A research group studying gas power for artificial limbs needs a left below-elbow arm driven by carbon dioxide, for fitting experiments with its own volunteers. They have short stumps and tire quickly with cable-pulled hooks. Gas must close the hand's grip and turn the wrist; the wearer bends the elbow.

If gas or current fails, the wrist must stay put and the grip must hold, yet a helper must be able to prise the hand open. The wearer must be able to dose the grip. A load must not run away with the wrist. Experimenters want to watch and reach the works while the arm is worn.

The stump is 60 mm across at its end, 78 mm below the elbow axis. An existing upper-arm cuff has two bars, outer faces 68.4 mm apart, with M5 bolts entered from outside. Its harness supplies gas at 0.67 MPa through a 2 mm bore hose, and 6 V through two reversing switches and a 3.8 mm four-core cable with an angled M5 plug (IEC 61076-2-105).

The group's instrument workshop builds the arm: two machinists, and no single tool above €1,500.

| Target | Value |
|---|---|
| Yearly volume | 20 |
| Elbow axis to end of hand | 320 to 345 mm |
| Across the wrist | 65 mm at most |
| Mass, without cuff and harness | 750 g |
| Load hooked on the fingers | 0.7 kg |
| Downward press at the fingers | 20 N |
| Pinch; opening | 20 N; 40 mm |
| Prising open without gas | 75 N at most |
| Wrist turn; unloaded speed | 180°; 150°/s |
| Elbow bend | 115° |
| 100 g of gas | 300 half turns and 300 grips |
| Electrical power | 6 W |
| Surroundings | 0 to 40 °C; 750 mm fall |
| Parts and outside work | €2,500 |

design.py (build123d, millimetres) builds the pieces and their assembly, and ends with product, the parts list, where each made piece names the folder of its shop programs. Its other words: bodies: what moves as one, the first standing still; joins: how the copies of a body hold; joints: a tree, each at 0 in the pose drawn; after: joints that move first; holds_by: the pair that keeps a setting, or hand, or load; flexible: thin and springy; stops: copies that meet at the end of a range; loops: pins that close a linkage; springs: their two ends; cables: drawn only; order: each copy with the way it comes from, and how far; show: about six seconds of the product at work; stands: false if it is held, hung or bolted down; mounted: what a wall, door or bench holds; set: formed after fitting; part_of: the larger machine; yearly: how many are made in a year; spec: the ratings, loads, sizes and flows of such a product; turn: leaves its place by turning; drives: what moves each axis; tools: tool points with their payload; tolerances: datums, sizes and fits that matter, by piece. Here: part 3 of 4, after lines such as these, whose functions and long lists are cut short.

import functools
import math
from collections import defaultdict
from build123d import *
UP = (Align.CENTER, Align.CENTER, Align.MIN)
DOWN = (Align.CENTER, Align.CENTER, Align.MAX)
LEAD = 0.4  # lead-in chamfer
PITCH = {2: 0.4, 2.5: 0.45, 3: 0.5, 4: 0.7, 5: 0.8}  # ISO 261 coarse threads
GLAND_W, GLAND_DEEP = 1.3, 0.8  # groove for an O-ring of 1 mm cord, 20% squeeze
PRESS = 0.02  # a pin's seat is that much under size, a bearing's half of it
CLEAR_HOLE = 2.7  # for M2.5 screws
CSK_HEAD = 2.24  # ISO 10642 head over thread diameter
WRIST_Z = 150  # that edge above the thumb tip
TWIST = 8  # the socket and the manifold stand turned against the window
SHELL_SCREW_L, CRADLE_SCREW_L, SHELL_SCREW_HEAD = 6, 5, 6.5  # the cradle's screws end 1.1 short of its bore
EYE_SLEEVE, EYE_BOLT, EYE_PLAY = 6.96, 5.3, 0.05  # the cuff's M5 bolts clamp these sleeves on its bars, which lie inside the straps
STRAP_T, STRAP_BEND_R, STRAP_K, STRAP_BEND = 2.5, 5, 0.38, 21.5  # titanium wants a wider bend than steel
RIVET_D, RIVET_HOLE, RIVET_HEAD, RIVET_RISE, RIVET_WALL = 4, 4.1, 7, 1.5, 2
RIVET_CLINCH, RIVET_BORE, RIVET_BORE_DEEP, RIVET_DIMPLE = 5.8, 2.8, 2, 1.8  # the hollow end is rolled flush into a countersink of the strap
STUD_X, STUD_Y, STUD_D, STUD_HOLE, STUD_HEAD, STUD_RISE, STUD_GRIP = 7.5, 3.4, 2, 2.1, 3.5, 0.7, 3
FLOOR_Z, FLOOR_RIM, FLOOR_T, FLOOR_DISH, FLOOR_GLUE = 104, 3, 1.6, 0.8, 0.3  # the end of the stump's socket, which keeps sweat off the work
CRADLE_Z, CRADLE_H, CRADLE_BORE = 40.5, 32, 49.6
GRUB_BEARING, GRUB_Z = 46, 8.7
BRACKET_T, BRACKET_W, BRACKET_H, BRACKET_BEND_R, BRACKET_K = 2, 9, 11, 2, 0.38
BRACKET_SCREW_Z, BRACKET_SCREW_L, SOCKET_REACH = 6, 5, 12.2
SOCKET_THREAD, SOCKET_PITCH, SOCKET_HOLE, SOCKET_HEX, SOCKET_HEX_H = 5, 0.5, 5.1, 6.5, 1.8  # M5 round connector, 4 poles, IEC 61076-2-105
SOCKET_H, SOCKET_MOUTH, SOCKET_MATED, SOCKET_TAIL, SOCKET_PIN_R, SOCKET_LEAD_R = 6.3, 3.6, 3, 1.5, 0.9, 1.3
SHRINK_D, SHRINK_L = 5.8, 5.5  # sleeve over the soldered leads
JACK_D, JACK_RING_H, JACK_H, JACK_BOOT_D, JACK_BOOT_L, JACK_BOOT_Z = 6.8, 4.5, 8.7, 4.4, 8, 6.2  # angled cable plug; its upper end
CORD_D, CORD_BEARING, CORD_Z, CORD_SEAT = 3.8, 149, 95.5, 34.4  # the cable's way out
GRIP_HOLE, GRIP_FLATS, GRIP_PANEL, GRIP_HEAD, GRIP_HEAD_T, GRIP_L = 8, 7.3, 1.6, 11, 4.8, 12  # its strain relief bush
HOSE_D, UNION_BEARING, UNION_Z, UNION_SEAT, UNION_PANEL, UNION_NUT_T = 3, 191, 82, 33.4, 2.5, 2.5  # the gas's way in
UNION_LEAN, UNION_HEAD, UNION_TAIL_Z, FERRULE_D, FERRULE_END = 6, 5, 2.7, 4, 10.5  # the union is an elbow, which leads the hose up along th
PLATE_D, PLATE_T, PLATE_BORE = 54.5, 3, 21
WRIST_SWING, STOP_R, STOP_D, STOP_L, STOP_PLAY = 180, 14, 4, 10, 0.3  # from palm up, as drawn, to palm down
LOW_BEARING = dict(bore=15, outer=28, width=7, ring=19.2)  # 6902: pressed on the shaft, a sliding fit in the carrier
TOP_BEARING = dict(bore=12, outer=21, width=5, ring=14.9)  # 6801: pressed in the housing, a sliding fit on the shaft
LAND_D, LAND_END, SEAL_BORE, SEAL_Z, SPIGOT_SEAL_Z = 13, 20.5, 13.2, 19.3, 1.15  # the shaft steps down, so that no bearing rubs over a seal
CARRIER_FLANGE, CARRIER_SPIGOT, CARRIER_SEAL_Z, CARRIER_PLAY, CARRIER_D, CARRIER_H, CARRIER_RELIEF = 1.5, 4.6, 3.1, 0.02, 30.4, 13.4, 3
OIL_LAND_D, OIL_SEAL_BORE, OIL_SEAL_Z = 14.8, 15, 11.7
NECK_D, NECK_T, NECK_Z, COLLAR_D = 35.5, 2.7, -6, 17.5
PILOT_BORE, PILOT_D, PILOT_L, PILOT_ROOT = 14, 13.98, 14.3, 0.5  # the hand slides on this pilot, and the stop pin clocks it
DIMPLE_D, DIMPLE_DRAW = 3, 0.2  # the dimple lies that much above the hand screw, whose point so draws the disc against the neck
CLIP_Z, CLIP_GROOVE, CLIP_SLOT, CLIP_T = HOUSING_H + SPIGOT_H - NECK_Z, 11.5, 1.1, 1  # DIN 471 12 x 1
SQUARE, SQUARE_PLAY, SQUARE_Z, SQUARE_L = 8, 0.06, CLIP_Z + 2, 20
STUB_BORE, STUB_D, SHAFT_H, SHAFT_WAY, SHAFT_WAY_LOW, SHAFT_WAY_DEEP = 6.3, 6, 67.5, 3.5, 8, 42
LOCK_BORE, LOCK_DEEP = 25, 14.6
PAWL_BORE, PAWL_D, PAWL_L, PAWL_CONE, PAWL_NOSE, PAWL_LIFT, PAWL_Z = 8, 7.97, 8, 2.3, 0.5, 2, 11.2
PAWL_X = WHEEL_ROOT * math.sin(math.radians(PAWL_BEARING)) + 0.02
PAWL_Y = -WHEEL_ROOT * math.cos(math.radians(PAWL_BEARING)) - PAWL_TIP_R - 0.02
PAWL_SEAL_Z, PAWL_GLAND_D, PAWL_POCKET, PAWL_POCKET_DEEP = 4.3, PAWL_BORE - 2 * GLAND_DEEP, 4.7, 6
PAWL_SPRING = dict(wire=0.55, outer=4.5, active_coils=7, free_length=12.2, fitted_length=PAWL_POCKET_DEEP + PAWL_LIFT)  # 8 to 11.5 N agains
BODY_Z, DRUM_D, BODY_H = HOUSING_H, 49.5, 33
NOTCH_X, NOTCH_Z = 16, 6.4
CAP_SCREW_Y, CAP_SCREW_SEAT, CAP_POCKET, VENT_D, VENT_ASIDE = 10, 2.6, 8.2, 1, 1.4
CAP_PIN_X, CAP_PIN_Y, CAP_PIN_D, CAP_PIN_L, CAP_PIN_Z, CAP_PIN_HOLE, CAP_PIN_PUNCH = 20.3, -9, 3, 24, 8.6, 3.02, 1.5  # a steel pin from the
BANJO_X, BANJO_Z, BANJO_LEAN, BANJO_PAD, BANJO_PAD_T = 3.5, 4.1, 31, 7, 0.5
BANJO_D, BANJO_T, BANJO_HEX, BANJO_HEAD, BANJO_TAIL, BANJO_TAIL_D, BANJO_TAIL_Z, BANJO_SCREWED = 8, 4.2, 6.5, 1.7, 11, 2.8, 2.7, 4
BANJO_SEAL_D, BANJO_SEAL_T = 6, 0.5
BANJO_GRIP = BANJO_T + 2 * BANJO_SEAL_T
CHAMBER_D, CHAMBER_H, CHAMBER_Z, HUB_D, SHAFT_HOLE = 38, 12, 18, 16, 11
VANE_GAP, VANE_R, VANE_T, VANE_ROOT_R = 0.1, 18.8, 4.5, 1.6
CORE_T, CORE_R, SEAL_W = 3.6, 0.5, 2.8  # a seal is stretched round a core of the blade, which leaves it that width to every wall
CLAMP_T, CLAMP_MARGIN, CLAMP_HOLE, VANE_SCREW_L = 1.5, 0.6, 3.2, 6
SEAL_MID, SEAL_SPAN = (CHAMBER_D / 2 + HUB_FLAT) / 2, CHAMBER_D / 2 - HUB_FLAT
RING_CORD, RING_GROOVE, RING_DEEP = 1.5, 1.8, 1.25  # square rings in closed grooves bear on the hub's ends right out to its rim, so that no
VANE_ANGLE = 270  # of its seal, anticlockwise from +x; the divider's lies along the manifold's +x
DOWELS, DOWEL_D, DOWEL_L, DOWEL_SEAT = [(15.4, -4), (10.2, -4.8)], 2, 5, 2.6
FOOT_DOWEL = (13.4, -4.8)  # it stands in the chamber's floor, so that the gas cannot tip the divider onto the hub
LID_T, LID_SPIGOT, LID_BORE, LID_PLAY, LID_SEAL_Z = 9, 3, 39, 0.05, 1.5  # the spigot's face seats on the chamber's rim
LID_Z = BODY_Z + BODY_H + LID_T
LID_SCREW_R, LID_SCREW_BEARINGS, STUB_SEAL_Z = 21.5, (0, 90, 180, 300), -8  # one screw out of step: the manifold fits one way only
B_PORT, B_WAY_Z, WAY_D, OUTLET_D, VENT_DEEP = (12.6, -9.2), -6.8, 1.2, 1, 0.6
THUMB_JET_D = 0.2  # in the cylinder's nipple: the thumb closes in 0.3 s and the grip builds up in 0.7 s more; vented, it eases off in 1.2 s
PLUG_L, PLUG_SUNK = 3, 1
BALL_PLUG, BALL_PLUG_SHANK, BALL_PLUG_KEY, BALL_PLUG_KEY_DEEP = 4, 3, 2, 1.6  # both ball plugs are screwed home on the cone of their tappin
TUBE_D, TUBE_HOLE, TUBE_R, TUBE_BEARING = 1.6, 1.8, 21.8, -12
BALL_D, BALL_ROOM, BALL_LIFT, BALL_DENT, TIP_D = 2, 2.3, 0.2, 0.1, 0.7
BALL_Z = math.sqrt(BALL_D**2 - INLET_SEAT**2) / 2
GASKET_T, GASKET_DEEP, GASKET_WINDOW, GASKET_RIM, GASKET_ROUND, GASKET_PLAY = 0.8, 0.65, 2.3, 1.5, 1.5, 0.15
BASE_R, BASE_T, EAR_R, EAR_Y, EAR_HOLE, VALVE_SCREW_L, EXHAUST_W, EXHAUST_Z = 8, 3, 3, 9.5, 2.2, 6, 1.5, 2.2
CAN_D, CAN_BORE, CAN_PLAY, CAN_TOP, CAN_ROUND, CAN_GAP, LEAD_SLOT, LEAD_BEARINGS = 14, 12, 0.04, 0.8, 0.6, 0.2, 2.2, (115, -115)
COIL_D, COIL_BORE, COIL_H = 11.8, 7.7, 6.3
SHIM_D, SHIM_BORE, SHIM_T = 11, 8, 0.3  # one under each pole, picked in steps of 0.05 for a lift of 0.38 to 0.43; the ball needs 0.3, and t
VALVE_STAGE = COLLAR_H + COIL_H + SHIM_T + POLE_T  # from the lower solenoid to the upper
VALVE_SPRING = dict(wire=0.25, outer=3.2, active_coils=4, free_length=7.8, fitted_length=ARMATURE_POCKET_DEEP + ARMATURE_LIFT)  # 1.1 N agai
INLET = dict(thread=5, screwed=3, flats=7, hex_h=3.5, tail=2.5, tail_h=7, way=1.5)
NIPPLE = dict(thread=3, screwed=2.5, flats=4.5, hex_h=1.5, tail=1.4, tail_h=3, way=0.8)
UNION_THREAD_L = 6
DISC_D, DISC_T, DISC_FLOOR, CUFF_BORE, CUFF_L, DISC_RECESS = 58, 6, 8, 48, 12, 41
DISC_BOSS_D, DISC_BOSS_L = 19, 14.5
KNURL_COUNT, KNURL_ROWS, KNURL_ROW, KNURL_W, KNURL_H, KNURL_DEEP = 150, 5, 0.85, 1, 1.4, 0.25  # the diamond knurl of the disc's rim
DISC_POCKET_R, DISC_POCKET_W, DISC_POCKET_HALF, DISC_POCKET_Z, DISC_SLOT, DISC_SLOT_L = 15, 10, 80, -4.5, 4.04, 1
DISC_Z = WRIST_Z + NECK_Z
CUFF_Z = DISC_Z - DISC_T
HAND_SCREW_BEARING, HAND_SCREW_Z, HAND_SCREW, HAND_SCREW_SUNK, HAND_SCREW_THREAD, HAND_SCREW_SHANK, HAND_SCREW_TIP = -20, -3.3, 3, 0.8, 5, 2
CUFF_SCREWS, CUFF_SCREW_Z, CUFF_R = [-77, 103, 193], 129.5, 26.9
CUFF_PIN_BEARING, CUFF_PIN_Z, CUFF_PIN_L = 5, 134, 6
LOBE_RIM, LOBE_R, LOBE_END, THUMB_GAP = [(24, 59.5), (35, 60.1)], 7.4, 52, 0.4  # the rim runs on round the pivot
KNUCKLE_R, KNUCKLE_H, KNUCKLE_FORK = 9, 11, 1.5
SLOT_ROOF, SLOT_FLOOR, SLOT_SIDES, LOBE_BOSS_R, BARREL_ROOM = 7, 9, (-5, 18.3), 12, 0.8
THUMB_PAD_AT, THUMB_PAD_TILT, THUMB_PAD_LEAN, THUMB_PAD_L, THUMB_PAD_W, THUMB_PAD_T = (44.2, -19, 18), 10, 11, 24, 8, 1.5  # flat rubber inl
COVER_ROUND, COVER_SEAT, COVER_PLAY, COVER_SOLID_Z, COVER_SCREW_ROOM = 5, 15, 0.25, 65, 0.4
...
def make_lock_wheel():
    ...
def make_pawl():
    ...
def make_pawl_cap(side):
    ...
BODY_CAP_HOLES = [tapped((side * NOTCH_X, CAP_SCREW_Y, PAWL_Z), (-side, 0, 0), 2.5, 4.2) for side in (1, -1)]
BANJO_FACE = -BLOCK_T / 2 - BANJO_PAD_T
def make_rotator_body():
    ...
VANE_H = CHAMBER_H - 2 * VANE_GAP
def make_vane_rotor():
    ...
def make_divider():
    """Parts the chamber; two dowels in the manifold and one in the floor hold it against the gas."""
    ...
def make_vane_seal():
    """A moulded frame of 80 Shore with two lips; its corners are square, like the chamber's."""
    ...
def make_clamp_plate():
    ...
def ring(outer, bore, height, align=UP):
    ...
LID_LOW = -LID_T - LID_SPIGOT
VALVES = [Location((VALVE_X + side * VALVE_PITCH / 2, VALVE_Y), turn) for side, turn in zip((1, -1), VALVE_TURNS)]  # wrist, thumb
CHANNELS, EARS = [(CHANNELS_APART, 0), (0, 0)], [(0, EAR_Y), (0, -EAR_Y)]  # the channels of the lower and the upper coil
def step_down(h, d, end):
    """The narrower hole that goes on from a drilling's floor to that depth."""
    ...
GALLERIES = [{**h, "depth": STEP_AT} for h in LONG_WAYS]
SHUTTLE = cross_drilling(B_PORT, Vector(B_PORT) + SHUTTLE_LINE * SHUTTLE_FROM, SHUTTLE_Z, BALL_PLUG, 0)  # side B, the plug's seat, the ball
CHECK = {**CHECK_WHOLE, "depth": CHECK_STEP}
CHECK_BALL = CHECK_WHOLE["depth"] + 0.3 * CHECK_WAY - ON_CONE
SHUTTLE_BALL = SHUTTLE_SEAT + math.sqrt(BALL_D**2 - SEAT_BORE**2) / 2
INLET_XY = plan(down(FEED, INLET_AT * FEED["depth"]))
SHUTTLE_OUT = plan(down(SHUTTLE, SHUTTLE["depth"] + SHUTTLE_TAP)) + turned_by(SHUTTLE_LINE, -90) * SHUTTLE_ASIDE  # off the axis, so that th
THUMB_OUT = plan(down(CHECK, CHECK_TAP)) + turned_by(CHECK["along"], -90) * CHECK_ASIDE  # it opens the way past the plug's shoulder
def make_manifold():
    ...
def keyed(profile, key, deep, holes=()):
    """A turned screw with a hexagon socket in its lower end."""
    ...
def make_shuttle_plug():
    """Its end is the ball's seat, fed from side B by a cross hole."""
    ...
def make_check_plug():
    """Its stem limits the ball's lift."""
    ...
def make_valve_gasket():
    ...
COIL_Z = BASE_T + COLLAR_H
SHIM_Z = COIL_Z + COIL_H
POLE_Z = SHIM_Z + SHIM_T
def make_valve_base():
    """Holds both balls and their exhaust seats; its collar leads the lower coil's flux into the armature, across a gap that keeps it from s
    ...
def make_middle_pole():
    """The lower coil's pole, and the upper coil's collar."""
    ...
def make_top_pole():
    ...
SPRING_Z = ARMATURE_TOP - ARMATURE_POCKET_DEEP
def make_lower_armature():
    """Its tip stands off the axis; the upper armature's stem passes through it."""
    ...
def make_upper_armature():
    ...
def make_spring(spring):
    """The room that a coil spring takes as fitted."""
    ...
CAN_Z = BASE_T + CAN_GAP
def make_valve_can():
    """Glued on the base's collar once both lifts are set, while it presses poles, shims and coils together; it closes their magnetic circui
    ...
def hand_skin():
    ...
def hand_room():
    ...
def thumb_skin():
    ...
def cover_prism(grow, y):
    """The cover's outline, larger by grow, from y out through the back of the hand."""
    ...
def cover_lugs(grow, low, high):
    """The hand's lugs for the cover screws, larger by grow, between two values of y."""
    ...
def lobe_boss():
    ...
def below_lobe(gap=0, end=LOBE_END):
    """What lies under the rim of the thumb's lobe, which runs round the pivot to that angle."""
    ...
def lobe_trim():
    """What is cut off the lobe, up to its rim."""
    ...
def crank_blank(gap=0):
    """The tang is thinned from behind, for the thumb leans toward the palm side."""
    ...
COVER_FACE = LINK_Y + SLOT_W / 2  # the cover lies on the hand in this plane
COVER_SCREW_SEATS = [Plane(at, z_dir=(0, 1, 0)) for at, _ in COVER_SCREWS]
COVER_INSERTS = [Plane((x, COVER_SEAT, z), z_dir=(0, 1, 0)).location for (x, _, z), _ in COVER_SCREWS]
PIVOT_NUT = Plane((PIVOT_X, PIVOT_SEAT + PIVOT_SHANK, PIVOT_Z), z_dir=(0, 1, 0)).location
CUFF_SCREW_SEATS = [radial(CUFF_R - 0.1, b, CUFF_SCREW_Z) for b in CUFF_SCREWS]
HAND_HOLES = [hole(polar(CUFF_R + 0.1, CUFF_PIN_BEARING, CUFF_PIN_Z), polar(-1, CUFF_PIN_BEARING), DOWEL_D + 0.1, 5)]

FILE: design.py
def make_hand():
    with BuildPart() as room:
        add(hand_room())
        add([cover_lugs(0, COVER_SEAT - LUG_T, CUFF_BORE), lobe_boss()], mode=Mode.SUBTRACT)
    with BuildPart() as hatch:
        add(cover_prism(0, COVER_FACE))
        add(cover_lugs(0.1, COVER_SEAT - LUG_T - 0.1, COVER_SEAT), mode=Mode.SUBTRACT)
    with BuildPart() as hand:
        add(hand_skin())
        split(bisect_by=Plane.XY.offset(CUFF_Z), keep=Keep.BOTTOM)
        add([room.part, hatch.part, lobe_trim()], mode=Mode.SUBTRACT)
        with Locations((0, 0, CUFF_Z)):
            Cylinder(CUFF_BORE / 2, CUFF_L + 0.5, align=DOWN, mode=Mode.SUBTRACT)
        with BuildSketch(linkage()):  # slot for the frame's eye, the crank and the thumb's knuckle
            Polygon(*[along_ram(down, aside) for down, aside in ((RAM_L / 2, SLOT_SIDES[1]), (RAM_L / 2, SLOT_SIDES[0]), (RAM_L + CRANK_R, SLOT_SIDES[0]), (RAM_L + CRANK_R, SLOT_SIDES[1]))], align=None)
            with Locations(PIVOT + Vector(0, SLOT_ROOF)):
                Rectangle(2 * KNUCKLE_R, 2 * KNUCKLE_R, align=(Align.MIN, Align.MAX))
            with Locations(PIVOT):
                Circle(KNUCKLE_R + THUMB_GAP)
            split(bisect_by=Plane.XZ.offset(SLOT_FLOOR - PIVOT_Z), keep=Keep.BOTTOM)
        extrude(amount=SLOT_W / 2, both=True, mode=Mode.SUBTRACT)
        with Locations(RAM * Pos(BARREL_ROOM, 0, BARREL_END + BARREL_ROOM) * FLIP):  # the cylinder's nose swings in this hollow of the palm
            Cone(BARREL_D / 2 + BARREL_ROOM - BARREL_CHAMFER, BARREL_D / 2 + BARREL_ROOM, BARREL_CHAMFER, align=UP, mode=Mode.SUBTRACT)
            with Locations((0, 0, BARREL_CHAMFER)):
                Cylinder(BARREL_D / 2 + BARREL_ROOM, STROKE + NOSE_L, align=UP, mode=Mode.SUBTRACT)
        with Locations(linkage(PIVOT_SEAT).location * Pos(PIVOT)):
            Cylinder(PIVOT_HEAD / 2 + 0.15, 5, align=UP, mode=Mode.SUBTRACT)
            Cylinder(PIVOT_BORE / 2 + 0.15, PIVOT_SHANK, align=DOWN, mode=Mode.SUBTRACT)
        with Locations(*COVER_INSERTS):
            Cylinder(COVER_INSERT_D / 2, LUG_T + 1, align=DOWN, mode=Mode.SUBTRACT)
        add([sink(seat, 3, SHELL_SCREW_HEAD, 4) for seat in CUFF_SCREW_SEATS], mode=Mode.SUBTRACT)
        drill(HAND_HOLES)
    return hand.part


def make_back_cover():
    with BuildPart() as hollow:
        add(hand_room())
        split(bisect_by=Plane.XY.offset(COVER_SOLID_Z))
        add([cover_lugs(0, COVER_SEAT, CUFF_BORE), lobe_boss()], mode=Mode.SUBTRACT)
    with BuildPart() as cover:
        add(cover_prism(-COVER_PLAY, COVER_FACE))
        add(hand_skin(), mode=Mode.INTERSECT)
        add([hollow.part, cover_lugs(0.4, 0, COVER_SEAT), lobe_trim()], mode=Mode.SUBTRACT)
        add([sink(seat, 2.5, 2.5 * CSK_HEAD, 8, COVER_SCREW_ROOM) for seat in COVER_SCREW_SEATS], mode=Mode.SUBTRACT)
        with Locations(PIVOT_NUT):
            Cylinder(PIVOT_NUT_ROOM / 2, 2 * INSERT_L, align=UP, mode=Mode.SUBTRACT)
            Cylinder(PIVOT_BORE / 2 + 0.15, INSERT_L, align=DOWN, mode=Mode.SUBTRACT)
    return cover.part


THUMB_PAD = Plane(THUMB_PAD_AT, z_dir=(1, 0, 0), x_dir=(0, 0, 1)).location * Rot(0, THUMB_PAD_TILT, -THUMB_PAD_LEAN)
TANG_SCREW = Plane((PIVOT_X + TANG_SCREW_AT[0], TANG_SCREW_Y, PIVOT_Z + TANG_SCREW_AT[1]), z_dir=(0, 1, 0))


def thumb_pad_outline(play=0):
    with BuildSketch() as outline:
        SlotOverall(THUMB_PAD_L + 2 * play, THUMB_PAD_W + 2 * play)
    return outline.sketch


def make_thumb_pad():
    with BuildPart() as pad:
        extrude(thumb_pad_outline(), THUMB_PAD_T)
    return pad.part


def make_thumb():
    with BuildPart() as keep:
        extrude(linkage() * below_lobe(THUMB_GAP, LOBE_END - THUMB_SWING - 2), CUFF_BORE / 2, both=True)
        with BuildSketch(linkage()):  # knuckle that runs in the slot
            with Locations(PIVOT):
                Circle(KNUCKLE_R)
                Rectangle(KNUCKLE_R, KNUCKLE_H, align=(Align.MIN, Align.CENTER), mode=Mode.INTERSECT)
        extrude(amount=SLOT_W / 2 - THUMB_GAP, both=True)
        with Locations(linkage().location * Pos(PIVOT) * Pos(0, KNUCKLE_FORK)):  # its top straddles the frame
            Box(2 * KNUCKLE_R, KNUCKLE_R, FRAME_T + 2 * THUMB_GAP, align=(Align.MIN, Align.MIN, Align.CENTER), mode=Mode.SUBTRACT)
    with BuildPart() as thumb:
        add(thumb_skin())
        add(keep.part, mode=Mode.INTERSECT)
        add(linkage() * Pos(PIVOT) * crank_blank(TANG_PLAY), mode=Mode.SUBTRACT)
        with Locations(linkage().location * Pos(PIVOT) * Pos(0, -LOBE_R - THUMB_GAP - 0.1)):  # open above for the crank's hub
            Box(2 * (CRANK_HUB_R + TANG_PLAY), 2 * KNUCKLE_R, SLOT_W, align=(Align.CENTER, Align.MIN, Align.CENTER), mode=Mode.SUBTRACT)
        add(sink(TANG_SCREW, 3, 3 * CSK_HEAD, TANG_SCREW_L / 2 + 1), mode=Mode.SUBTRACT)
        extrude(THUMB_PAD * thumb_pad_outline(0.1), THUMB_PAD_T, both=True, mode=Mode.SUBTRACT)
    return thumb.part


DISC_OUTSIDE = [(CUFF_BORE / 2 - 0.1 - LEAD, -DISC_T - CUFF_L), (CUFF_BORE / 2 - 0.1, LEAD - DISC_T - CUFF_L), (CUFF_BORE / 2 - 0.1, -DISC_T), (DISC_D / 2 - LEAD, -DISC_T), (DISC_D / 2, LEAD - DISC_T), (DISC_D / 2, -LEAD), (DISC_D / 2 - LEAD, 0)]
DISC_INSIDE = [(DISC_RECESS / 2, -DISC_T - CUFF_L), (DISC_RECESS / 2, -DISC_FLOOR), (DISC_BOSS_D / 2, -DISC_FLOOR), (DISC_BOSS_D / 2, -DISC_BOSS_L), (PILOT_BORE / 2, -DISC_BOSS_L),
               (PILOT_BORE / 2, -PILOT_ROOT - 0.3), (PILOT_BORE / 2 + PILOT_ROOT + 0.3, 0)]
FRAME_SCREWS = [(x, LINK_Y, 0) for x in FRAME_SCREW_X]
HAND_SCREW_HOLE = tapped(polar(DISC_D / 2, HAND_SCREW_BEARING, HAND_SCREW_Z), polar(-1, HAND_SCREW_BEARING), HAND_SCREW, HAND_SCREW_SUNK + HAND_SCREW_THREAD + 1.7, (DISC_D - PILOT_BORE) / 2 + 1)
DISC_HOLES = [
    *[hole(at, (0, 0, -1), CLEAR_HOLE, DISC_FLOOR + 0.5, countersink=2.5 * CSK_HEAD + 0.2) for at in FRAME_SCREWS],
    *[tapped(polar(CUFF_BORE / 2 - 0.1, b, CUFF_SCREW_Z - DISC_Z), polar(-1, b), 3, 4.6) for b in CUFF_SCREWS],
    hole(polar(CUFF_BORE / 2 - 0.1, CUFF_PIN_BEARING, CUFF_PIN_Z - DISC_Z), polar(-1, CUFF_PIN_BEARING), DOWEL_D - 0.1, 5, ream=DOWEL_D - PRESS),
    HAND_SCREW_HOLE,
]


def disc_pocket():
    with BuildSketch() as pocket:
        SlotArc(Edge.make_three_point_arc(*[polar(DISC_POCKET_R, 180 + k * DISC_POCKET_HALF) for k in (-1, 0, 1)]), DISC_POCKET_W)
    return pocket.sketch


def disc_slot():
    """It takes the stop pin's lower end."""
    with BuildSketch() as slot:
        with Locations(polar(STOP_R, 180)):
            SlotCenterToCenter(DISC_SLOT_L, DISC_SLOT, rotation=90)
    return slot.sketch


def knurl_dent():
    with BuildPart() as dent:
        with BuildSketch():
            Polygon((-KNURL_W / 2, 0), (0, -KNURL_H / 2), (KNURL_W / 2, 0), (0, KNURL_H / 2), align=None)
        loft([dent.pending_faces[0], Vertex(0, 0, -KNURL_DEEP)], ruled=True)
    return dent.part

def make_wrist_disc():
    dent = knurl_dent()
    with BuildPart() as disc:
        revolve(section(DISC_OUTSIDE + DISC_INSIDE[::-1]))
        extrude(Pos(0, 0, DISC_POCKET_Z) * disc_pocket(), DISC_FLOOR, dir=(0, 0, -1), mode=Mode.SUBTRACT)
        extrude(disc_slot(), DISC_FLOOR, dir=(0, 0, -1), mode=Mode.SUBTRACT)
        drill(DISC_HOLES)
        add([radial(DISC_D / 2 + 0.01, 360 * (k + row % 2 / 2) / KNURL_COUNT, (row - (KNURL_ROWS - 1) / 2) * KNURL_ROW - DISC_T / 2).location * dent
             for row in range(KNURL_ROWS) for k in range(KNURL_COUNT)], mode=Mode.SUBTRACT)
    return disc.part


HAND_SCREW_APEX = (DISC_D - PILOT_D + DIMPLE_D) / 2 - DIMPLE_DRAW  # down its hole
HAND_SCREW_KEY, HAND_SCREW_END = 1.5, HAND_SCREW_SUNK + HAND_SCREW_THREAD
HAND_SCREW_OUTSIDE = [(HAND_SCREW / 2 - 0.3, HAND_SCREW_SUNK), (HAND_SCREW / 2, HAND_SCREW_SUNK + 0.3), (HAND_SCREW / 2, HAND_SCREW_END), (HAND_SCREW_SHANK / 2, HAND_SCREW_END),
                      (HAND_SCREW_SHANK / 2, HAND_SCREW_APEX - HAND_SCREW_SHANK / 2), (HAND_SCREW_TIP / 2, HAND_SCREW_APEX - HAND_SCREW_TIP / 2)]


def make_hand_screw():
    """Threaded only near the disc's rim; its cone point holds the hand on the pilot."""
    return keyed(HAND_SCREW_OUTSIDE, HAND_SCREW_KEY, BALL_PLUG_KEY_DEEP)


FRAME_TOP = DISC_Z - DISC_FLOOR
FRAME_PIN_HOLES = [hole((*tuple(at)[:2], FRAME_T / 2), (0, 0, -1), round(d - 0.2, 1), FRAME_T + 2, ream=d) for at, d in ((REAR_PIN, PIN_HOLE), (PIVOT, PIVOT_BORE))]
FRAME_HOLES = [tapped((x, FRAME_TOP, 0), (0, -1, 0), 2.5, 8.8, 9.8) for x, _, _ in FRAME_SCREWS]


def frame_outline():
    (inner, outer), (left, right) = FRAME_ARM, FRAME_ENDS
    bar = FRAME_TOP - FRAME_BAR
    elbow = along_ram((along_ram(0, outer).Y - bar - 1) / -RAM_WAY.Y, outer)
    corners = [(left, FRAME_TOP), (left, bar), (REAR_PIN.X - FRAME_LUG_R, bar), REAR_PIN - Vector(FRAME_LUG_R, 0), along_ram(3, 2), along_ram(3, inner), along_ram(RAM_L - 12, inner),
               PIVOT - turned_by(RAM_WAY, 90) * (FRAME_EYE_R - 1), PIVOT + turned_by(RAM_WAY, 90) * (FRAME_EYE_R - 1), along_ram(RAM_L - 12, outer), elbow, (right, bar + 1), (right, FRAME_TOP)]
    with BuildSketch() as outline:
        Polygon(*corners, align=None)
        with Locations(REAR_PIN):
            Circle(FRAME_LUG_R)
        with Locations(PIVOT):
            Circle(FRAME_EYE_R)
        with Locations((0, FRAME_TOP)):
            Rectangle(FRAME_NOTCH_W, 2 * FRAME_NOTCH_DEEP, mode=Mode.SUBTRACT)
        offset(amount=FRAME_FILLET / 2)
        offset(amount=-FRAME_FILLET / 2)
    return outline.sketch


def make_palm_frame():
    with BuildPart() as frame:
        extrude(frame_outline(), FRAME_T / 2, both=True)
        drill(FRAME_PIN_HOLES + FRAME_HOLES)
    return frame.part


CRANK_HOLES = [hole((*tuple(at)[:2], FORK_W / 2), (0, 0, -1), round(d - 0.2, 1), FORK_W + 2, ream=d) for at, d in ((Vector(), BUSH_OD), (crank_pin() - PIVOT, PIN_D - PRESS))]
CRANK_HOLES += [tapped((*TANG_SCREW_AT, FORK_W / 2), (0, 0, -1), 3, TANG_T + 1)]


def make_thumb_crank():
    with BuildPart() as crank:
        add(crank_blank())
        with Locations((0, -FORK_DEEP)):
            Box(4 * CRANK_R, 2 * CRANK_R, FORK_SLOT, align=(Align.CENTER, Align.MIN, Align.CENTER), mode=Mode.SUBTRACT)
        drill(CRANK_HOLES)
    return crank.part


PIVOT_OUTSIDE = [(1.5 - 0.3, -PIVOT_SHANK - PIVOT_THREAD_L), (1.5, 0.3 - PIVOT_SHANK - PIVOT_THREAD_L), (1.5, -PIVOT_SHANK - PIVOT_RELIEF[1]), (PIVOT_RELIEF[0] / 2, -PIVOT_SHANK - PIVOT_RELIEF[1]), (PIVOT_RELIEF[0] / 2, -PIVOT_SHANK),
                 (PIVOT_D / 2 - 0.2, -PIVOT_SHANK), (PIVOT_D / 2, 0.2 - PIVOT_SHANK), (PIVOT_D / 2, 0), (PIVOT_HEAD / 2, 0), (PIVOT_HEAD / 2, PIVOT_HEAD_H - PIVOT_DOME)]
PIVOT_DOME_R = (PIVOT_HEAD**2 / 4 + PIVOT_DOME**2) / (2 * PIVOT_DOME)


def make_pivot_screw():
    with BuildPart() as screw:
        with BuildSketch(Plane.XZ):
            with BuildLine():
                Polyline((0, PIVOT_HEAD_H), (0, PIVOT_OUTSIDE[0][1]), *PIVOT_OUTSIDE)
                RadiusArc((0, PIVOT_HEAD_H), PIVOT_OUTSIDE[-1], PIVOT_DOME_R)
            make_face()
        revolve()
        with Locations((0, 0, PIVOT_HEAD_H)):
            Box(2 * PIVOT_HEAD, PIVOT_SLOT, PIVOT_SLOT_DEEP, align=DOWN, mode=Mode.SUBTRACT)
    return screw.part


# The cylinder's pieces, all but the rod eye, lie along z, from the rear pin toward the thumb; their pins lie along y.
BARREL_END = RAM_FLOOR + NOSE_L
ROD_SEAL_Z = BARREL_END - 1.8
BARREL_OUTSIDE = [(BARREL_COLLAR / 2, RAM_CAP_END), (BARREL_COLLAR / 2, RAM_CAP_END + BARREL_COLLAR_L), (BARREL_D / 2, RAM_CAP_END + BARREL_COLLAR_L + 1.5), (BARREL_D / 2, BARREL_END - BARREL_CHAMFER), (BARREL_D / 2 - BARREL_CHAMFER, BARREL_END)]
BARREL_INSIDE = [(RAM_THREAD / 2, RAM_CAP_END), (RAM_THREAD / 2, RAM_CAP_END + RAM_THREAD_L + 1), ((RAM_THREAD - RAM_PITCH) / 2, RAM_CAP_END + RAM_THREAD_L + 1), ((RAM_THREAD - RAM_PITCH) / 2, RAM_CAP_END + RAM_TAP_DEEP), (RAM_BORE / 2, RAM_CAP_END + RAM_TAP_DEEP + 1),
                 (RAM_BORE / 2, RAM_FLOOR), (ROD_GALLERY / 2, RAM_FLOOR), (ROD_GALLERY / 2, RAM_FLOOR + ROD_GALLERY_L), (ROD_BORE / 2, RAM_FLOOR + ROD_GALLERY_L), *groove(ROD_BORE, ROD_D + 2 * GLAND_DEEP, ROD_SEAL_Z), (ROD_BORE / 2, BARREL_END)]
BARREL_PORT = tapped((0, BARREL_FLAT, RAM_FLOOR + PORT_AT), (0, -1, 0), NIPPLE["thread"], 3.3)
BARREL_HOLES = [BARREL_PORT, step_down(BARREL_PORT, WAY_D, BARREL_FLAT - ROD_BORE / 2 - 0.7)]
BARREL_FLAT_Z = RAM_FLOOR - 1.5  # the flat leaves room for a socket spanner round the nipple


def make_cylinder_barrel():
    with BuildPart() as barrel:
        revolve(section(BARREL_OUTSIDE + BARREL_INSIDE[::-1]))
        with Locations((0, BARREL_FLAT, BARREL_FLAT_Z)):
            Box(BARREL_D, 2, BARREL_END, align=(Align.CENTER, Align.MIN, Align.MIN), mode=Mode.SUBTRACT)
        drill(BARREL_HOLES)
    return barrel.part


RAM_CAP_TIP = RAM_CAP_END + RAM_THREAD_L
RAM_CAP_OUTSIDE = [(CLEVIS_D / 2 - 1, -CLEVIS_TOP), (CLEVIS_D / 2, 1 - CLEVIS_TOP), (CLEVIS_D / 2, CLEVIS_ROOT), (BARREL_COLLAR / 2, CLEVIS_ROOT), (BARREL_COLLAR / 2, RAM_CAP_END),
                   (RAM_THREAD / 2 - 0.75, RAM_CAP_END), (RAM_THREAD / 2 - 0.75, RAM_CAP_END + 1.5), (RAM_THREAD / 2, RAM_CAP_END + 1.5), (RAM_THREAD / 2, RAM_CAP_TIP - 0.6), (RAM_THREAD / 2 - 0.6, RAM_CAP_TIP)]
RAM_CAP_HOLES = [hole((0, CLEVIS_D / 2, 0), (0, -1, 0), PIN_D - 0.2, CLEVIS_D + 2, ream=PIN_D - PRESS)]


def make_cylinder_cap():
    with BuildPart() as cap:
        revolve(section([(WAY_D / 2, -CLEVIS_TOP), *RAM_CAP_OUTSIDE, (SPRING_POCKET / 2, RAM_CAP_TIP), (SPRING_POCKET / 2, SPRING_SEAT), (WAY_D / 2, SPRING_SEAT)]))
        with Locations((0, 0, CLEVIS_SLOT_END)):
            Box(BARREL_COLLAR, FORK_SLOT, BARREL_COLLAR, align=DOWN, mode=Mode.SUBTRACT)
        drill(RAM_CAP_HOLES)
    return cap.part


ROD_SHOULDER = RAM_L - ROD_EYE_L
PISTON_SEAL_Z = PISTON_AT + PISTON_L / 2 + 0.5
PISTON_OUTSIDE = [(PISTON_D / 2, PISTON_AT), *groove(PISTON_D, PISTON_GLAND_D, PISTON_SEAL_Z, PISTON_GLAND_W), (PISTON_D / 2, PISTON_AT + PISTON_L - LEAD), (PISTON_D / 2 - LEAD, PISTON_AT + PISTON_L), (ROD_D / 2, PISTON_AT + PISTON_L),
                  (ROD_D / 2, ROD_SHOULDER - 0.3), (ROD_D / 2 - 0.2, ROD_SHOULDER), (PIVOT_RELIEF[0] / 2, ROD_SHOULDER), (PIVOT_RELIEF[0] / 2, ROD_SHOULDER + PIVOT_RELIEF[1]), (1.5, ROD_SHOULDER + PIVOT_RELIEF[1]), (1.5, ROD_SHOULDER + ROD_THREAD_L - 0.3), (1.2, ROD_SHOULDER + ROD_THREAD_L)]


def make_piston():
    with BuildPart() as piston:
        revolve(section([(0, PISTON_AT), *PISTON_OUTSIDE, (0, ROD_SHOULDER + ROD_THREAD_L)]))
        with Locations((0, 0, PISTON_AT)):
            Cylinder(SPRING_POCKET / 2, PISTON_POCKET, align=UP, mode=Mode.SUBTRACT)
    return piston.part


ROD_EYE_PIN = hole((0, 0, FRAME_T / 2), (0, 0, -1), PIN_HOLE - 0.15, FRAME_T + 2, ream=PIN_HOLE)
ROD_EYE_HOLES = [tapped((0, ROD_EYE_L, 0), (0, -1, 0), 3, ROD_THREAD_L + 0.9)]


def rod_eye_outline():
    with BuildSketch() as outline:
        Circle(ROD_EYE_W / 2)
        Rectangle(ROD_EYE_W, ROD_EYE_L, align=(Align.CENTER, Align.MIN))
    return outline.sketch


def make_rod_eye():
    with BuildPart() as eye:
        extrude(rod_eye_outline(), FRAME_T / 2, both=True)
        drill([ROD_EYE_PIN, *ROD_EYE_HOLES])
    return eye.part


# ---- Bought parts
def hexagon(flats, z, height, mode=Mode.ADD):
    add(Pos(0, 0, z) * Solid.extrude(Face(Wire.make_polygon([polar(flats / math.sqrt(3), 60 * k + 30) for k in range(6)])), (0, 0, height)), mode=mode)


def shank(d, length):
    return [(0, -length), (0.38 * d, -length), (d / 2, 0.12 * d - length)]


def make_cap_screw(d, length, head, height):
    with BuildPart() as screw:
        revolve(section([*shank(d, length), (d / 2, 0), (head / 2, 0), (head / 2, 0.9 * height), (head / 2 - 0.1 * height, height), (0, height)]))
        hexagon(0.8 * d if height >= d else 0.625 * d, 0.45 * height, height, Mode.SUBTRACT)
    return screw.part


def make_countersunk_screw(d, length, head=None):
    """With a head size it has a cross recess, without one a hexagon socket."""
    top = head or d * CSK_HEAD
    with BuildPart() as screw:
        revolve(section([*shank(d, length), (d / 2, (d - top) / 2), (top / 2, 0), (0, 0)]))
        if head:
            for angle in (25, 115):
                with BuildSketch(Plane.XZ.rotated((0, 0, angle))):
                    Polygon((-0.28 * top, 0), (-0.1 * top, -0.55 * d), (0.1 * top, -0.55 * d), (0.28 * top, 0), align=None)
                extrude(amount=0.13 * d, both=True, mode=Mode.SUBTRACT)
        else:
            hexagon(0.6 * d, -0.44 * d, d, Mode.SUBTRACT)
    return screw.part


def make_set_screw(d, length):
    with BuildPart() as screw:
        revolve(section([*shank(d, length), (d / 2, 0), (0, 0)]))
        hexagon(d / 2, -0.39 * length, length, Mode.SUBTRACT)
    return screw.part


def make_nut(d, flats, height):
    with BuildPart() as nut:
        hexagon(flats, 0, height)
        Hole(d / 2)
    return nut.part


def make_dowel(d, length):
    with BuildPart() as dowel:
        Cylinder(d / 2, length, align=UP)
        chamfer(dowel.edges().filter_by(GeomType.CIRCLE), d / 10)
    return dowel.part


def make_rivet(d, head, rise, grip):
    """As set, with a low head at each end."""
    with BuildPart() as rivet:
        with BuildSketch(Plane.XZ):
            with BuildLine():
                Polyline((head / 2, 0), (d / 2, 0), (d / 2, -grip), (head / 2, -grip))
                TangentArc((0, rise), (head / 2, 0), tangent=(1, 0))
                TangentArc((0, -grip - rise), (head / 2, -grip), tangent=(1, 0))
                Line((0, rise), (0, -grip - rise))
            make_face()
        revolve()
    return rivet.part


def make_tubular_rivet(grip):
    """As set: a dimpled head outside, and the hollow end rolled flush."""
    r, clinch = RIVET_D / 2, RIVET_CLINCH / 2
    with BuildPart() as rivet:
        with BuildSketch(Plane.XZ):
            with BuildLine():
                Polyline((0, -grip - RIVET_RISE), (0, -RIVET_BORE_DEEP), (RIVET_BORE / 2, -RIVET_BORE_DEEP), (RIVET_BORE / 2, -0.6), (RIVET_BORE / 2 + 0.6, 0), (clinch, 0), (r, r - clinch), (r, -grip), (RIVET_HEAD / 2, -grip))
                TangentArc((0, -grip - RIVET_RISE), (RIVET_HEAD / 2, -grip), tangent=(1, 0))
            make_face()
        revolve()
        with Locations((0, 0, -grip - RIVET_RISE)):
            Cone(RIVET_DIMPLE / 2 + 0.2, 0, 0.7, align=UP, mode=Mode.SUBTRACT)
    return rivet.part


def make_bearing_rings(sizes):
    return ring(sizes["ring"], sizes["bore"], sizes["width"]), ring(sizes["outer"], sizes["ring"] + 0.2, sizes["width"])


def make_o_ring(bore, cord=1):
    with BuildPart() as seal:
        Torus((bore + cord) / 2, cord / 2)
    return seal.part


def make_ball():
    with BuildPart() as ball:
        Sphere(BALL_D / 2)
    return ball.part


def make_circlip():
    inner, lug, back, gap = CLIP_GROOVE / 2, 3.3, 1.8, 3.3
    with BuildPart() as clip:
        with BuildSketch():
            with Locations((0, 0.2 * back)):
                Circle(inner + 0.8 * back)
            Rectangle(3 * gap, inner + lug, align=(Align.CENTER, Align.MAX))
            Circle(inner + lug, mode=Mode.INTERSECT)
            Circle(inner, mode=Mode.SUBTRACT)
            Rectangle(gap, 2 * inner, align=(Align.CENTER, Align.MAX), mode=Mode.SUBTRACT)
            with Locations((gap, -inner - 0.8), (-gap, -inner - 0.8)):
                Circle(0.85, mode=Mode.SUBTRACT)
        extrude(amount=CLIP_T)
    return clip.part


def make_flanged_bush():
    with BuildPart() as bush:
        revolve(section([(PIVOT_BORE / 2, BUSH_T - BUSH_L), (BUSH_OD / 2 - 0.3, BUSH_T - BUSH_L), (BUSH_OD / 2, BUSH_T - BUSH_L + 0.5), (BUSH_OD / 2, 0), (BUSH_FLANGE / 2, 0), (BUSH_FLANGE / 2, BUSH_T), (PIVOT_BORE / 2, BUSH_T)]))
    return bush.part


def make_nipple(thread, screwed, flats, hex_h, tail, tail_h, way):
    top = hex_h + tail_h
    with BuildPart() as nipple:
        revolve(section([(0, -screwed), (thread / 2, -screwed), (thread / 2, 0), (0.45 * tail, 0), (0.45 * tail, top - tail), (tail / 2, top - tail), (0.42 * tail, top), (0, top)]))
        hexagon(flats, 0, hex_h)
        Hole(way / 2)
    return nipple.part


def make_restrictor_nipple():
    with BuildPart() as nipple:
        add(make_nipple(**NIPPLE))
        Cylinder(NIPPLE["tail"] / 2, NIPPLE["hex_h"] / 2, align=UP)
        Hole(THUMB_JET_D / 2)
    return nipple.part


def make_gas_union():
    """A square head with the hose's barb and crimped ferrule along +y, and a barb on the thread that passes through the wall."""
    bore, tail, long = INLET["way"] / 2, INLET["tail"], INLET["tail_h"]
    with BuildPart() as union:
        Box(INLET["flats"], INLET["flats"], UNION_HEAD, align=UP)
        Cylinder(INLET["thread"] / 2, UNION_THREAD_L, align=DOWN)
        with BuildSketch(Plane.XZ.shift_origin((0, 0, -UNION_THREAD_L))):
            Polygon((0, 0), (0, -long), (0.42 * tail, -long), (tail / 2, tail - long), (0.45 * tail, tail - long), (0.45 * tail, 0), align=None)
        revolve()
        with Locations(UNION_TAIL):
            Cylinder(FERRULE_D / 2, FERRULE_END, align=UP)
            Cylinder(bore, FERRULE_END, align=UP, mode=Mode.SUBTRACT)
        with Locations((0, 0, UNION_TAIL_Z + 1.5 * bore)):
            Cylinder(bore + 0.05, UNION_HEAD + UNION_THREAD_L + long, align=DOWN, mode=Mode.SUBTRACT)
    return union.part


def make_cord_grip():
    """Two hinged halves that kink the cable and snap behind the wall."""
    tail = GRIP_L - GRIP_HEAD_T
    with BuildPart() as bush:
        revolve(section([(0, -tail), (GRIP_HOLE / 2 - 0.9, -tail), (GRIP_HOLE / 2 + 0.5, -GRIP_PANEL - 0.1), (GRIP_HOLE / 2 - 0.1, -GRIP_PANEL - 0.1), (GRIP_HOLE / 2 - 0.1, 0), (0, 0)]))
        Box(2 * GRIP_HOLE, GRIP_FLATS - 0.2, 2 * GRIP_L, mode=Mode.INTERSECT)
        with BuildSketch():
            Circle(GRIP_HEAD / 2)
            Rectangle(GRIP_HEAD, GRIP_FLATS + 2.4, mode=Mode.INTERSECT)
        extrude(amount=GRIP_HEAD_T)
        fillet(bush.faces().sort_by(Axis.Z)[-1].edges(), 0.8)
        Hole(CORD_D / 2)
        Box(2 * GRIP_HOLE, 0.3, tail, align=DOWN, mode=Mode.SUBTRACT)
    return bush.part


def make_banjo():
    """Its tail points along +y."""
    with BuildPart() as banjo:
        Cylinder(BANJO_D / 2, BANJO_T, align=UP)
        with Locations(Pos(0, 0, BANJO_TAIL_Z) * Rot(-90, 0, 0)):
            Cylinder(BANJO_TAIL_D / 2, BANJO_TAIL, align=UP)
            Cylinder(TUBE_D / 2, BANJO_TAIL, align=UP, mode=Mode.SUBTRACT)
        Hole(1.5)
    return banjo.part


def make_banjo_bolt():
    with BuildPart() as bolt:
        hexagon(BANJO_HEX, 0, BANJO_HEAD)
        chamfer(bolt.edges().group_by(Axis.Z)[-1], 0.3)
        Cylinder(1.5, BANJO_GRIP + BANJO_SCREWED, align=DOWN)
        with Locations((0, 0, BANJO_TAIL_Z - BANJO_T - BANJO_SEAL_T)):
            Cylinder(WAY_D / 2, BANJO_GRIP + BANJO_SCREWED, align=DOWN, mode=Mode.SUBTRACT)
            Cylinder(WAY_D / 2, 4, rotation=(90, 0, 0), mode=Mode.SUBTRACT)
    return bolt.part


def make_socket():
    """Goes up through the bracket, whose top is z = 0."""
    flange = -BRACKET_T - SOCKET_HEX_H
    with BuildPart() as socket:
        revolve(section([(0, flange - SOCKET_TAIL), (SOCKET_THREAD / 2, flange - SOCKET_TAIL), (SOCKET_THREAD / 2, SOCKET_H), (SOCKET_MOUTH / 2, SOCKET_H), (SOCKET_MOUTH / 2, SOCKET_H - SOCKET_MATED), (0, SOCKET_H - SOCKET_MATED)]))
        hexagon(SOCKET_HEX, flange, SOCKET_HEX_H)
        with Locations((0, 0, SOCKET_H - SOCKET_MATED)):
            with PolarLocations(SOCKET_PIN_R, 4):
                Cylinder(0.25, SOCKET_MATED - 0.5, align=UP)
    return socket.part


def make_cable_plug():
    """Its coupling ring screws on the socket; the boot points along +y."""
    with BuildPart() as plug:
        Cylinder(JACK_D / 2, JACK_RING_H, align=UP)
        Cylinder(SHRINK_D / 2, JACK_H, align=UP)
        chamfer(plug.edges().group_by(Axis.Z)[-1], LEAD)
        with Locations(Pos(0, 0, JACK_BOOT_Z) * Rot(-90, 0, 0)):
            Cylinder(JACK_BOOT_D / 2, JACK_BOOT_L, align=UP)
        Cylinder(SOCKET_THREAD / 2, SOCKET_MATED, align=UP, mode=Mode.SUBTRACT)
    return plug.part


# ---- Where the pieces stand
FOREARM = Pos(0, 0, WRIST_Z)
SHAFT = FOREARM * Pos(0, 0, NECK_Z)
BODY = FOREARM * Pos(0, 0, BODY_Z)
LID = FOREARM * Location((0, 0, LID_Z), TWIST)
VALVE_PLACES = [LID * valve for valve in VALVES]
CAN_PLACES = [LID * Location(valve.position + Vector(0, 0, CAN_Z), bearing) for valve, bearing in zip(VALVES, LEAD_BEARINGS)]
SOLENOIDS = [place * Pos(0, 0, k * VALVE_STAGE) for place in VALVE_PLACES for k in (0, 1)]
BALL_PLACES = [place * Pos(*at, BALL_Z) for place in VALVE_PLACES for at in CHANNELS]
DIVIDER = BODY * Location((0, 0, CHAMBER_Z + VANE_GAP), TWIST)
DOWEL_PLACES = [*[DIVIDER * Pos(*at, VANE_H - DOWEL_SEAT) for at in DOWELS], DIVIDER * Pos(*FOOT_DOWEL, DOWEL_SEAT - DOWEL_L)]
ROTOR = BODY * Location((0, 0, CHAMBER_Z + VANE_GAP), VANE_ANGLE)
SEAL_PLACES = [BODY * Location((0, 0, CHAMBER_Z + CHAMBER_H / 2), angle) * Pos(SEAL_MID, 0) * Rot(-90, 0, 0) for angle in (TWIST, VANE_ANGLE)]
PAWL_PLACES = [BODY * Plane((side * PAWL_X, PAWL_Y, PAWL_Z), z_dir=(side, 0, 0)).location for side in (1, -1)]
BANJO = BODY * Plane.XZ.offset(BANJO_SEAL_T - BANJO_FACE).location * Location((BANJO_X, BANJO_Z), BANJO_LEAN)
SOCKET = FOREARM * BRACKET_PLACE * Pos(-SOCKET_REACH, 0, BRACKET_T)
CABLE_PLUG = Pos(SOCKET.position) * Pos(0, 0, SOCKET_H - SOCKET_MATED)
CORD_GRIP, GAS_UNION = FOREARM * GRIP_PLACE, FOREARM * UNION_PLACE
LINK = linkage().location
CRANK = LINK * Pos(PIVOT)
RAM = Plane((REAR_PIN.X, LINK_Y, REAR_PIN.Y), (RAM_WAY.Y, 0, -RAM_WAY.X), (RAM_WAY.X, 0, RAM_WAY.Y)).location
RAM_NIPPLE = RAM * Plane(BARREL_PORT["at"], z_dir=(0, 1, 0)).location
FLIP = Rot(180, 0, 0)


def mouth(h, sunk=0):
    """The place of a screw whose top lies that far down a hole."""
    return Plane(h["at"], z_dir=-Vector(h["along"])).location * Pos(0, 0, -sunk)


SHUTTLE_BALL_PLACE, CHECK_BALL_PLACE = LID * mouth(SHUTTLE, SHUTTLE_BALL), LID * mouth(CHECK, CHECK_BALL)
BALL_PLUGS = [LID * mouth(h) * FLIP for h in (SHUTTLE, CHECK)]

if __name__ == "__main__":
    strap, eye_bush, eye_sleeve, rivet = make_side_strap(), make_eye_bush(), make_elbow_sleeve(), make_tubular_rivet(STRAP_T + RIVET_WALL)
    shell_screw, cradle_screw = [make_countersunk_screw(3, length, SHELL_SCREW_HEAD) for length in (SHELL_SCREW_L, CRADLE_SCREW_L)]
    short_screw, long_screw = make_countersunk_screw(2.5, 10), make_countersunk_screw(2.5, 16)
    body_screw, cap_screw = make_cap_screw(2.5, 20, 4.5, 2.5), make_cap_screw(2.5, 6, 4.5, 2.5)
    (low_inner, low_outer), (top_inner, top_outer) = make_bearing_rings(LOW_BEARING), make_bearing_rings(TOP_BEARING)
    pawl, pawl_spring, pawl_seal, hub_ring = make_pawl(), make_spring(PAWL_SPRING), make_o_ring(6.2), ring(HUB_D, HUB_D - 2 * RING_CORD, RING_CORD)
    vane_seal, clamp_plate, dowel, plug = make_vane_seal(), make_clamp_plate(), make_dowel(DOWEL_D, DOWEL_L), make_set_screw(2.5, PLUG_L)
    cap_pin, seal_screw, shim, ball = make_dowel(CAP_PIN_D, CAP_PIN_L), make_cap_screw(3, VANE_SCREW_L, 5.7, 1.65), ring(SHIM_D, SHIM_BORE, SHIM_T), make_ball()
    valve_base, gasket, can, valve_screw = make_valve_base(), make_valve_gasket(), make_valve_can(), make_countersunk_screw(2, VALVE_SCREW_L)
    lower_armature, upper_armature, middle_pole, top_pole = make_lower_armature(), make_upper_armature(), make_middle_pole(), make_top_pole()
    coil, valve_spring, nipple = ring(COIL_D, COIL_BORE, COIL_H), make_spring(VALVE_SPRING), make_nipple(**NIPPLE)
    bush, pin, cover_insert = make_flanged_bush(), make_dowel(PIN_D, PIN_L), ring(COVER_INSERT_D, 2.5, INSERT_L, DOWN)
    top_bearing = FOREARM * Pos(0, 0, HOUSING_TOP - TOP_BEARING["width"])
    assembly = Compound(children=[
        FOREARM * make_forearm_shell(),  # Forearm shell-1
        *[FOREARM * place * strap for place in STRAP_PLACES],  # Side strap
        *[FOREARM * place * eye_bush for place in STRAP_PLACES],  # Eye bush
        *[FOREARM * place * Pos(0, 0, -EYE_PLAY) * eye_sleeve for place in STRAP_PLACES],  # Elbow sleeve
        *[FOREARM * place * at * Pos(0, 0, STRAP_T) * rivet for place in STRAP_PLACES for at in RIVET_PLACES],  # Strap rivet
        FOREARM * Pos(0, 0, FLOOR_Z) * make_socket_floor(),  # Socket floor-1
        FOREARM * BAND_PLACE * make_rim_band(),  # Rim band-1
        FOREARM * PAD_PLACE * make_stump_pad(),  # Stump pad-1
        FOREARM * PAD_PLACE * STUD_PLACE * make_rivet(STUD_D, STUD_HEAD, STUD_RISE, STUD_GRIP),  # Pad rivet-1
        FOREARM * Pos(0, 0, CRADLE_Z) * make_cradle(),  # Cradle-1
        FOREARM * radial(DRUM_D / 2 + 3, GRUB_BEARING, CRADLE_Z + GRUB_Z).location * make_set_screw(3, 3),  # Cradle set screw-1
        *[FOREARM * seat.location * shell_screw for seat in SHELL_SCREW_SEATS],  # Shell screw
        *[FOREARM * seat.location * cradle_screw for seat in CRADLE_SCREW_SEATS],  # Cradle screw

        FOREARM * BRACKET_PLACE * make_socket_bracket(),  # Socket bracket-1
        FOREARM * BRACKET_SCREW_SEAT.location * make_countersunk_screw(2, BRACKET_SCREW_L),  # Bracket screw-1
        SOCKET * make_socket(),  # Socket-1
        SOCKET * make_nut(SOCKET_THREAD, SOCKET_HEX, SOCKET_HEX_H),  # Socket nut-1
        SOCKET * Pos(0, 0, -BRACKET_T - SOCKET_HEX_H) * ring(SHRINK_D, SOCKET_THREAD, SHRINK_L, DOWN),  # Lead sleeve-1
        CABLE_PLUG * make_cable_plug(),  # Cable plug-1
        CORD_GRIP * make_cord_grip(),  # Cord grip-1
        GAS_UNION * make_gas_union(),  # Gas union-1
        GAS_UNION * Pos(0, 0, -UNION_PANEL) * FLIP * make_nut(5, 8, UNION_NUT_T),  # Union nut-1
        FOREARM * make_wrist_housing(),  # Wrist housing-1
        FOREARM * mouth(BLEED_HOLE, PLUG_SUNK) * plug,  # Bleed plug-1
        FOREARM * make_bearing_carrier(),  # Bearing carrier-1
        FOREARM * Pos(0, 0, CARRIER_SEAL_Z) * make_o_ring(32.5),  # Carrier O-ring-1
        FOREARM * Pos(0, 0, OIL_SEAL_Z) * make_o_ring(14.5),  # Oil O-ring-1
        FOREARM * make_damper_cup(),  # Damper cup-1
        FOREARM * Pos(0, 0, -PLATE_T) * make_end_plate(),  # End plate-1
        *[FOREARM * Pos(0, 0, -PLATE_T) * mouth(h) * short_screw for h in PLATE_HOLES],  # Plate screw
        *[FOREARM * mouth(h, h["depth"]) * body_screw for h in HOUSING_HEAD_HOLES],  # Body screw
        FOREARM * low_outer,  # Lower bearing outer ring-1
        FOREARM * low_inner,  # Lower bearing inner ring-1
        top_bearing * top_outer,  # Upper bearing outer ring-1
        top_bearing * top_inner,  # Upper bearing inner ring-1
        FOREARM * Pos(0, 0, SEAL_Z) * make_o_ring(LAND_D),  # Shaft O-ring-1
        BODY * Pos(0, 0, SPIGOT_SEAL_Z) * make_o_ring(LOCK_BORE - 2 * GLAND_DEEP),  # Spigot O-ring-1
        SHAFT * make_wrist_shaft(),  # Wrist shaft-1
        SHAFT * Pos(polar(STOP_R, 180, -NECK_Z - STOP_PLAY - STOP_L)) * make_dowel(STOP_D, STOP_L),  # Stop pin-1
        SHAFT * Pos(0, 0, CLIP_Z + 0.05) * make_circlip(),  # Circlip-1
        SHAFT * Pos(0, 0, SQUARE_Z) * make_lock_wheel(),  # Lock wheel-1
        BODY * make_rotator_body(),  # Rotator body-1
        *[place * pawl for place in PAWL_PLACES],  # Pawl
        *[place * Pos(0, 0, PAWL_SEAL_Z) * pawl_seal for place in PAWL_PLACES],  # Pawl O-ring
        *[place * Pos(0, 0, PAWL_L - PAWL_POCKET_DEEP) * pawl_spring for place in PAWL_PLACES],  # Pawl spring
        BODY * Pos(0, 0, NOTCH_Z) * make_pawl_cap(1),  # Right pawl cap-1
        BODY * Pos(0, 0, NOTCH_Z) * make_pawl_cap(-1),  # Left pawl cap-1
        *[BODY * mouth(h, -CAP_SCREW_SEAT) * cap_screw for h in BODY_CAP_HOLES],  # Cap screw
        *[BODY * Pos(side * CAP_PIN_X, CAP_PIN_Y, CAP_PIN_Z) * cap_pin for side in (1, -1)],  # Cap pin
        BANJO * make_banjo(),  # Banjo-1
        *[BANJO * Pos(0, 0, z) * ring(BANJO_SEAL_D, 3, BANJO_SEAL_T) for z in (-BANJO_SEAL_T, BANJO_T)],  # Banjo seal
        BANJO * Pos(0, 0, BANJO_T + BANJO_SEAL_T) * make_banjo_bolt(),  # Banjo bolt-1
        *[place * hub_ring for place in (BODY * Pos(0, 0, CHAMBER_Z - RING_DEEP), LID * Pos(0, 0, LID_LOW + RING_DEEP - RING_CORD))],  # Hub ring
        ROTOR * make_vane_rotor(),  # Vane rotor-1
        DIVIDER * make_divider(),  # Divider-1
        *[place * vane_seal for place in SEAL_PLACES],  # Vane seal
        *[place * Pos(0, 0, CORE_T / 2) * clamp_plate for place in SEAL_PLACES],  # Clamp plate
        *[place * Pos(0, 0, CORE_T / 2 + CLAMP_T) * seal_screw for place in SEAL_PLACES],  # Vane screw
        *[place * dowel for place in DOWEL_PLACES],  # Divider dowel
        LID * make_manifold(),  # Manifold-1
        LID * Pos(0, 0, LID_LOW + LID_SEAL_Z) * make_o_ring(LID_BORE - 2 * GLAND_DEEP),  # Manifold O-ring-1
        LID * Pos(0, 0, STUB_SEAL_Z) * make_o_ring(STUB_D, 1.5),  # Stub O-ring-1
        *[LID * Pos(at) * long_screw for at in LID_SCREWS],  # Manifold screw
        *[LID * mouth(h, PLUG_SUNK) * plug for h in GALLERIES],  # Drilling plug
        BALL_PLUGS[0] * make_shuttle_plug(),  # Shuttle plug-1
        BALL_PLUGS[1] * make_check_plug(),  # Check plug-1
        SHUTTLE_BALL_PLACE * ball,  # Shuttle ball-1
        CHECK_BALL_PLACE * ball,  # Check ball-1
        LID * Pos(INLET_XY) * make_nipple(**INLET),  # Inlet nipple-1
        *[LID * Pos(at) * nipple for at in (SHUTTLE_OUT, THUMB_OUT)],  # Tube nipple
        RAM_NIPPLE * make_restrictor_nipple(),  # Restrictor nipple-1
        *[place * valve_base for place in VALVE_PLACES],  # Valve base
        *[place * Pos(0, 0, (GASKET_DEEP - GASKET_T) / 2) * gasket for place in VALVE_PLACES],  # Valve gasket
        *[place * Pos(*at, BASE_T) * valve_screw for place in VALVE_PLACES for at in EARS],  # Valve screw
        *[place * ball for place in BALL_PLACES],  # Valve ball
        *[place * lower_armature for place in VALVE_PLACES],  # Lower armature
        *[place * upper_armature for place in VALVE_PLACES],  # Upper armature
        *[place * Pos(0, 0, SPRING_Z) * valve_spring for place in SOLENOIDS],  # Valve spring
        *[place * Pos(0, 0, COIL_Z) * coil for place in SOLENOIDS],  # Valve coil
        *[place * Pos(0, 0, SHIM_Z) * shim for place in SOLENOIDS],  # Valve shim
        *[place * Pos(0, 0, POLE_Z) * middle_pole for place in SOLENOIDS[::2]],  # Middle pole
        *[place * Pos(0, 0, POLE_Z) * top_pole for place in SOLENOIDS[1::2]],  # Top pole
        *[place * can for place in CAN_PLACES],  # Valve can
        SHAFT * make_wrist_disc(),  # Wrist disc-1
        SHAFT * mouth(HAND_SCREW_HOLE) * FLIP * make_hand_screw(),  # Hand screw-1
        Location() * make_hand(),  # Hand-1
        *[seat.location * shell_screw for seat in CUFF_SCREW_SEATS],  # Cuff screw
        radial(CUFF_R - 0.2 - CUFF_PIN_L, CUFF_PIN_BEARING, CUFF_PIN_Z).location * make_dowel(DOWEL_D, CUFF_PIN_L),  # Cuff pin-1
        Location() * make_back_cover(),  # Back cover-1
        *[seat.location * short_screw for seat in COVER_SCREW_SEATS],  # Cover screw
        *[place * cover_insert for place in COVER_INSERTS],  # Cover insert
        LINK * make_palm_frame(),  # Palm frame-1
        *[SHAFT * Pos(at) * long_screw for at in FRAME_SCREWS],  # Frame screw
        RAM * make_cylinder_cap(),  # Cylinder cap-1
        RAM * make_cylinder_barrel(),  # Cylinder barrel-1
        RAM * make_piston(),  # Piston-1
        RAM * Pos(0, 0, PISTON_SEAL_Z) * make_o_ring(13.5, 1.5),  # Piston O-ring-1
        RAM * Pos(0, 0, ROD_SEAL_Z) * make_o_ring(4),  # Rod O-ring-1
        RAM * Pos(0, 0, SPRING_SEAT) * make_spring(THUMB_SPRING),  # Thumb spring-1
        LINK * Location(crank_pin(), RAM_LEAN) * make_rod_eye(),  # Rod eye-1
        *[LINK * Pos(at) * Pos(0, 0, -PIN_L / 2) * pin for at in (REAR_PIN, crank_pin())],  # Link pin
        CRANK * make_thumb_crank(),  # Thumb crank-1
        *[CRANK * side * Pos(0, 0, FORK_W / 2) * bush for side in (Location(), FLIP)],  # Thumb bush
        linkage(PIVOT_SEAT).location * Location(PIVOT, 125) * make_pivot_screw(),  # Pivot screw-1
        PIVOT_NUT * make_nut(3, 5.5, 2.4),  # Pivot nut-1
        Location() * make_thumb(),  # Thumb-1
        TANG_SCREW.location * make_countersunk_screw(3, TANG_SCREW_L),  # Thumb screw-1
        THUMB_PAD * make_thumb_pad(),  # Thumb pad-1
    ])


# ---- The product
def xyz(place):
    return list(getattr(place, "position", place))


def copies(name, *numbers):
    return [f"{name}-{n}" for n in numbers]


def several(count, *names):
    return [f"{name}-{n + 1}" for name in names for n in range(count)]


def single(*names):
    return several(1, *names)


def way(place, local=(0, 0, 1)):
    """A direction of a place, in the product's frame."""
    return xyz((place * Pos(local)).position - place.position)


def put(names, source, travel=30):
    return {"put": names if isinstance(names, list) else [names], "from": xyz(source), "travel": travel}


def each(name, places, travel=20):
    """One step for each fastener, down its own axis."""
    return [put(f"{name}-{n}", way(place), travel) for n, place in enumerate(places, 1)]


def group(name, first, *steps):
    return {"group": name, "steps": [{"put": [first]}, *steps]}


def made(name, material, finish, **more):
    return {name: {"folder": name.lower().replace(" ", "_"), "material": material, "finish": finish, **more}}


def thread(male, d, start, end, pitch=None):
    return {"male": male, "d": d, "pitch": pitch or PITCH[d], "from": [0, 0, start], "to": [0, 0, end]}
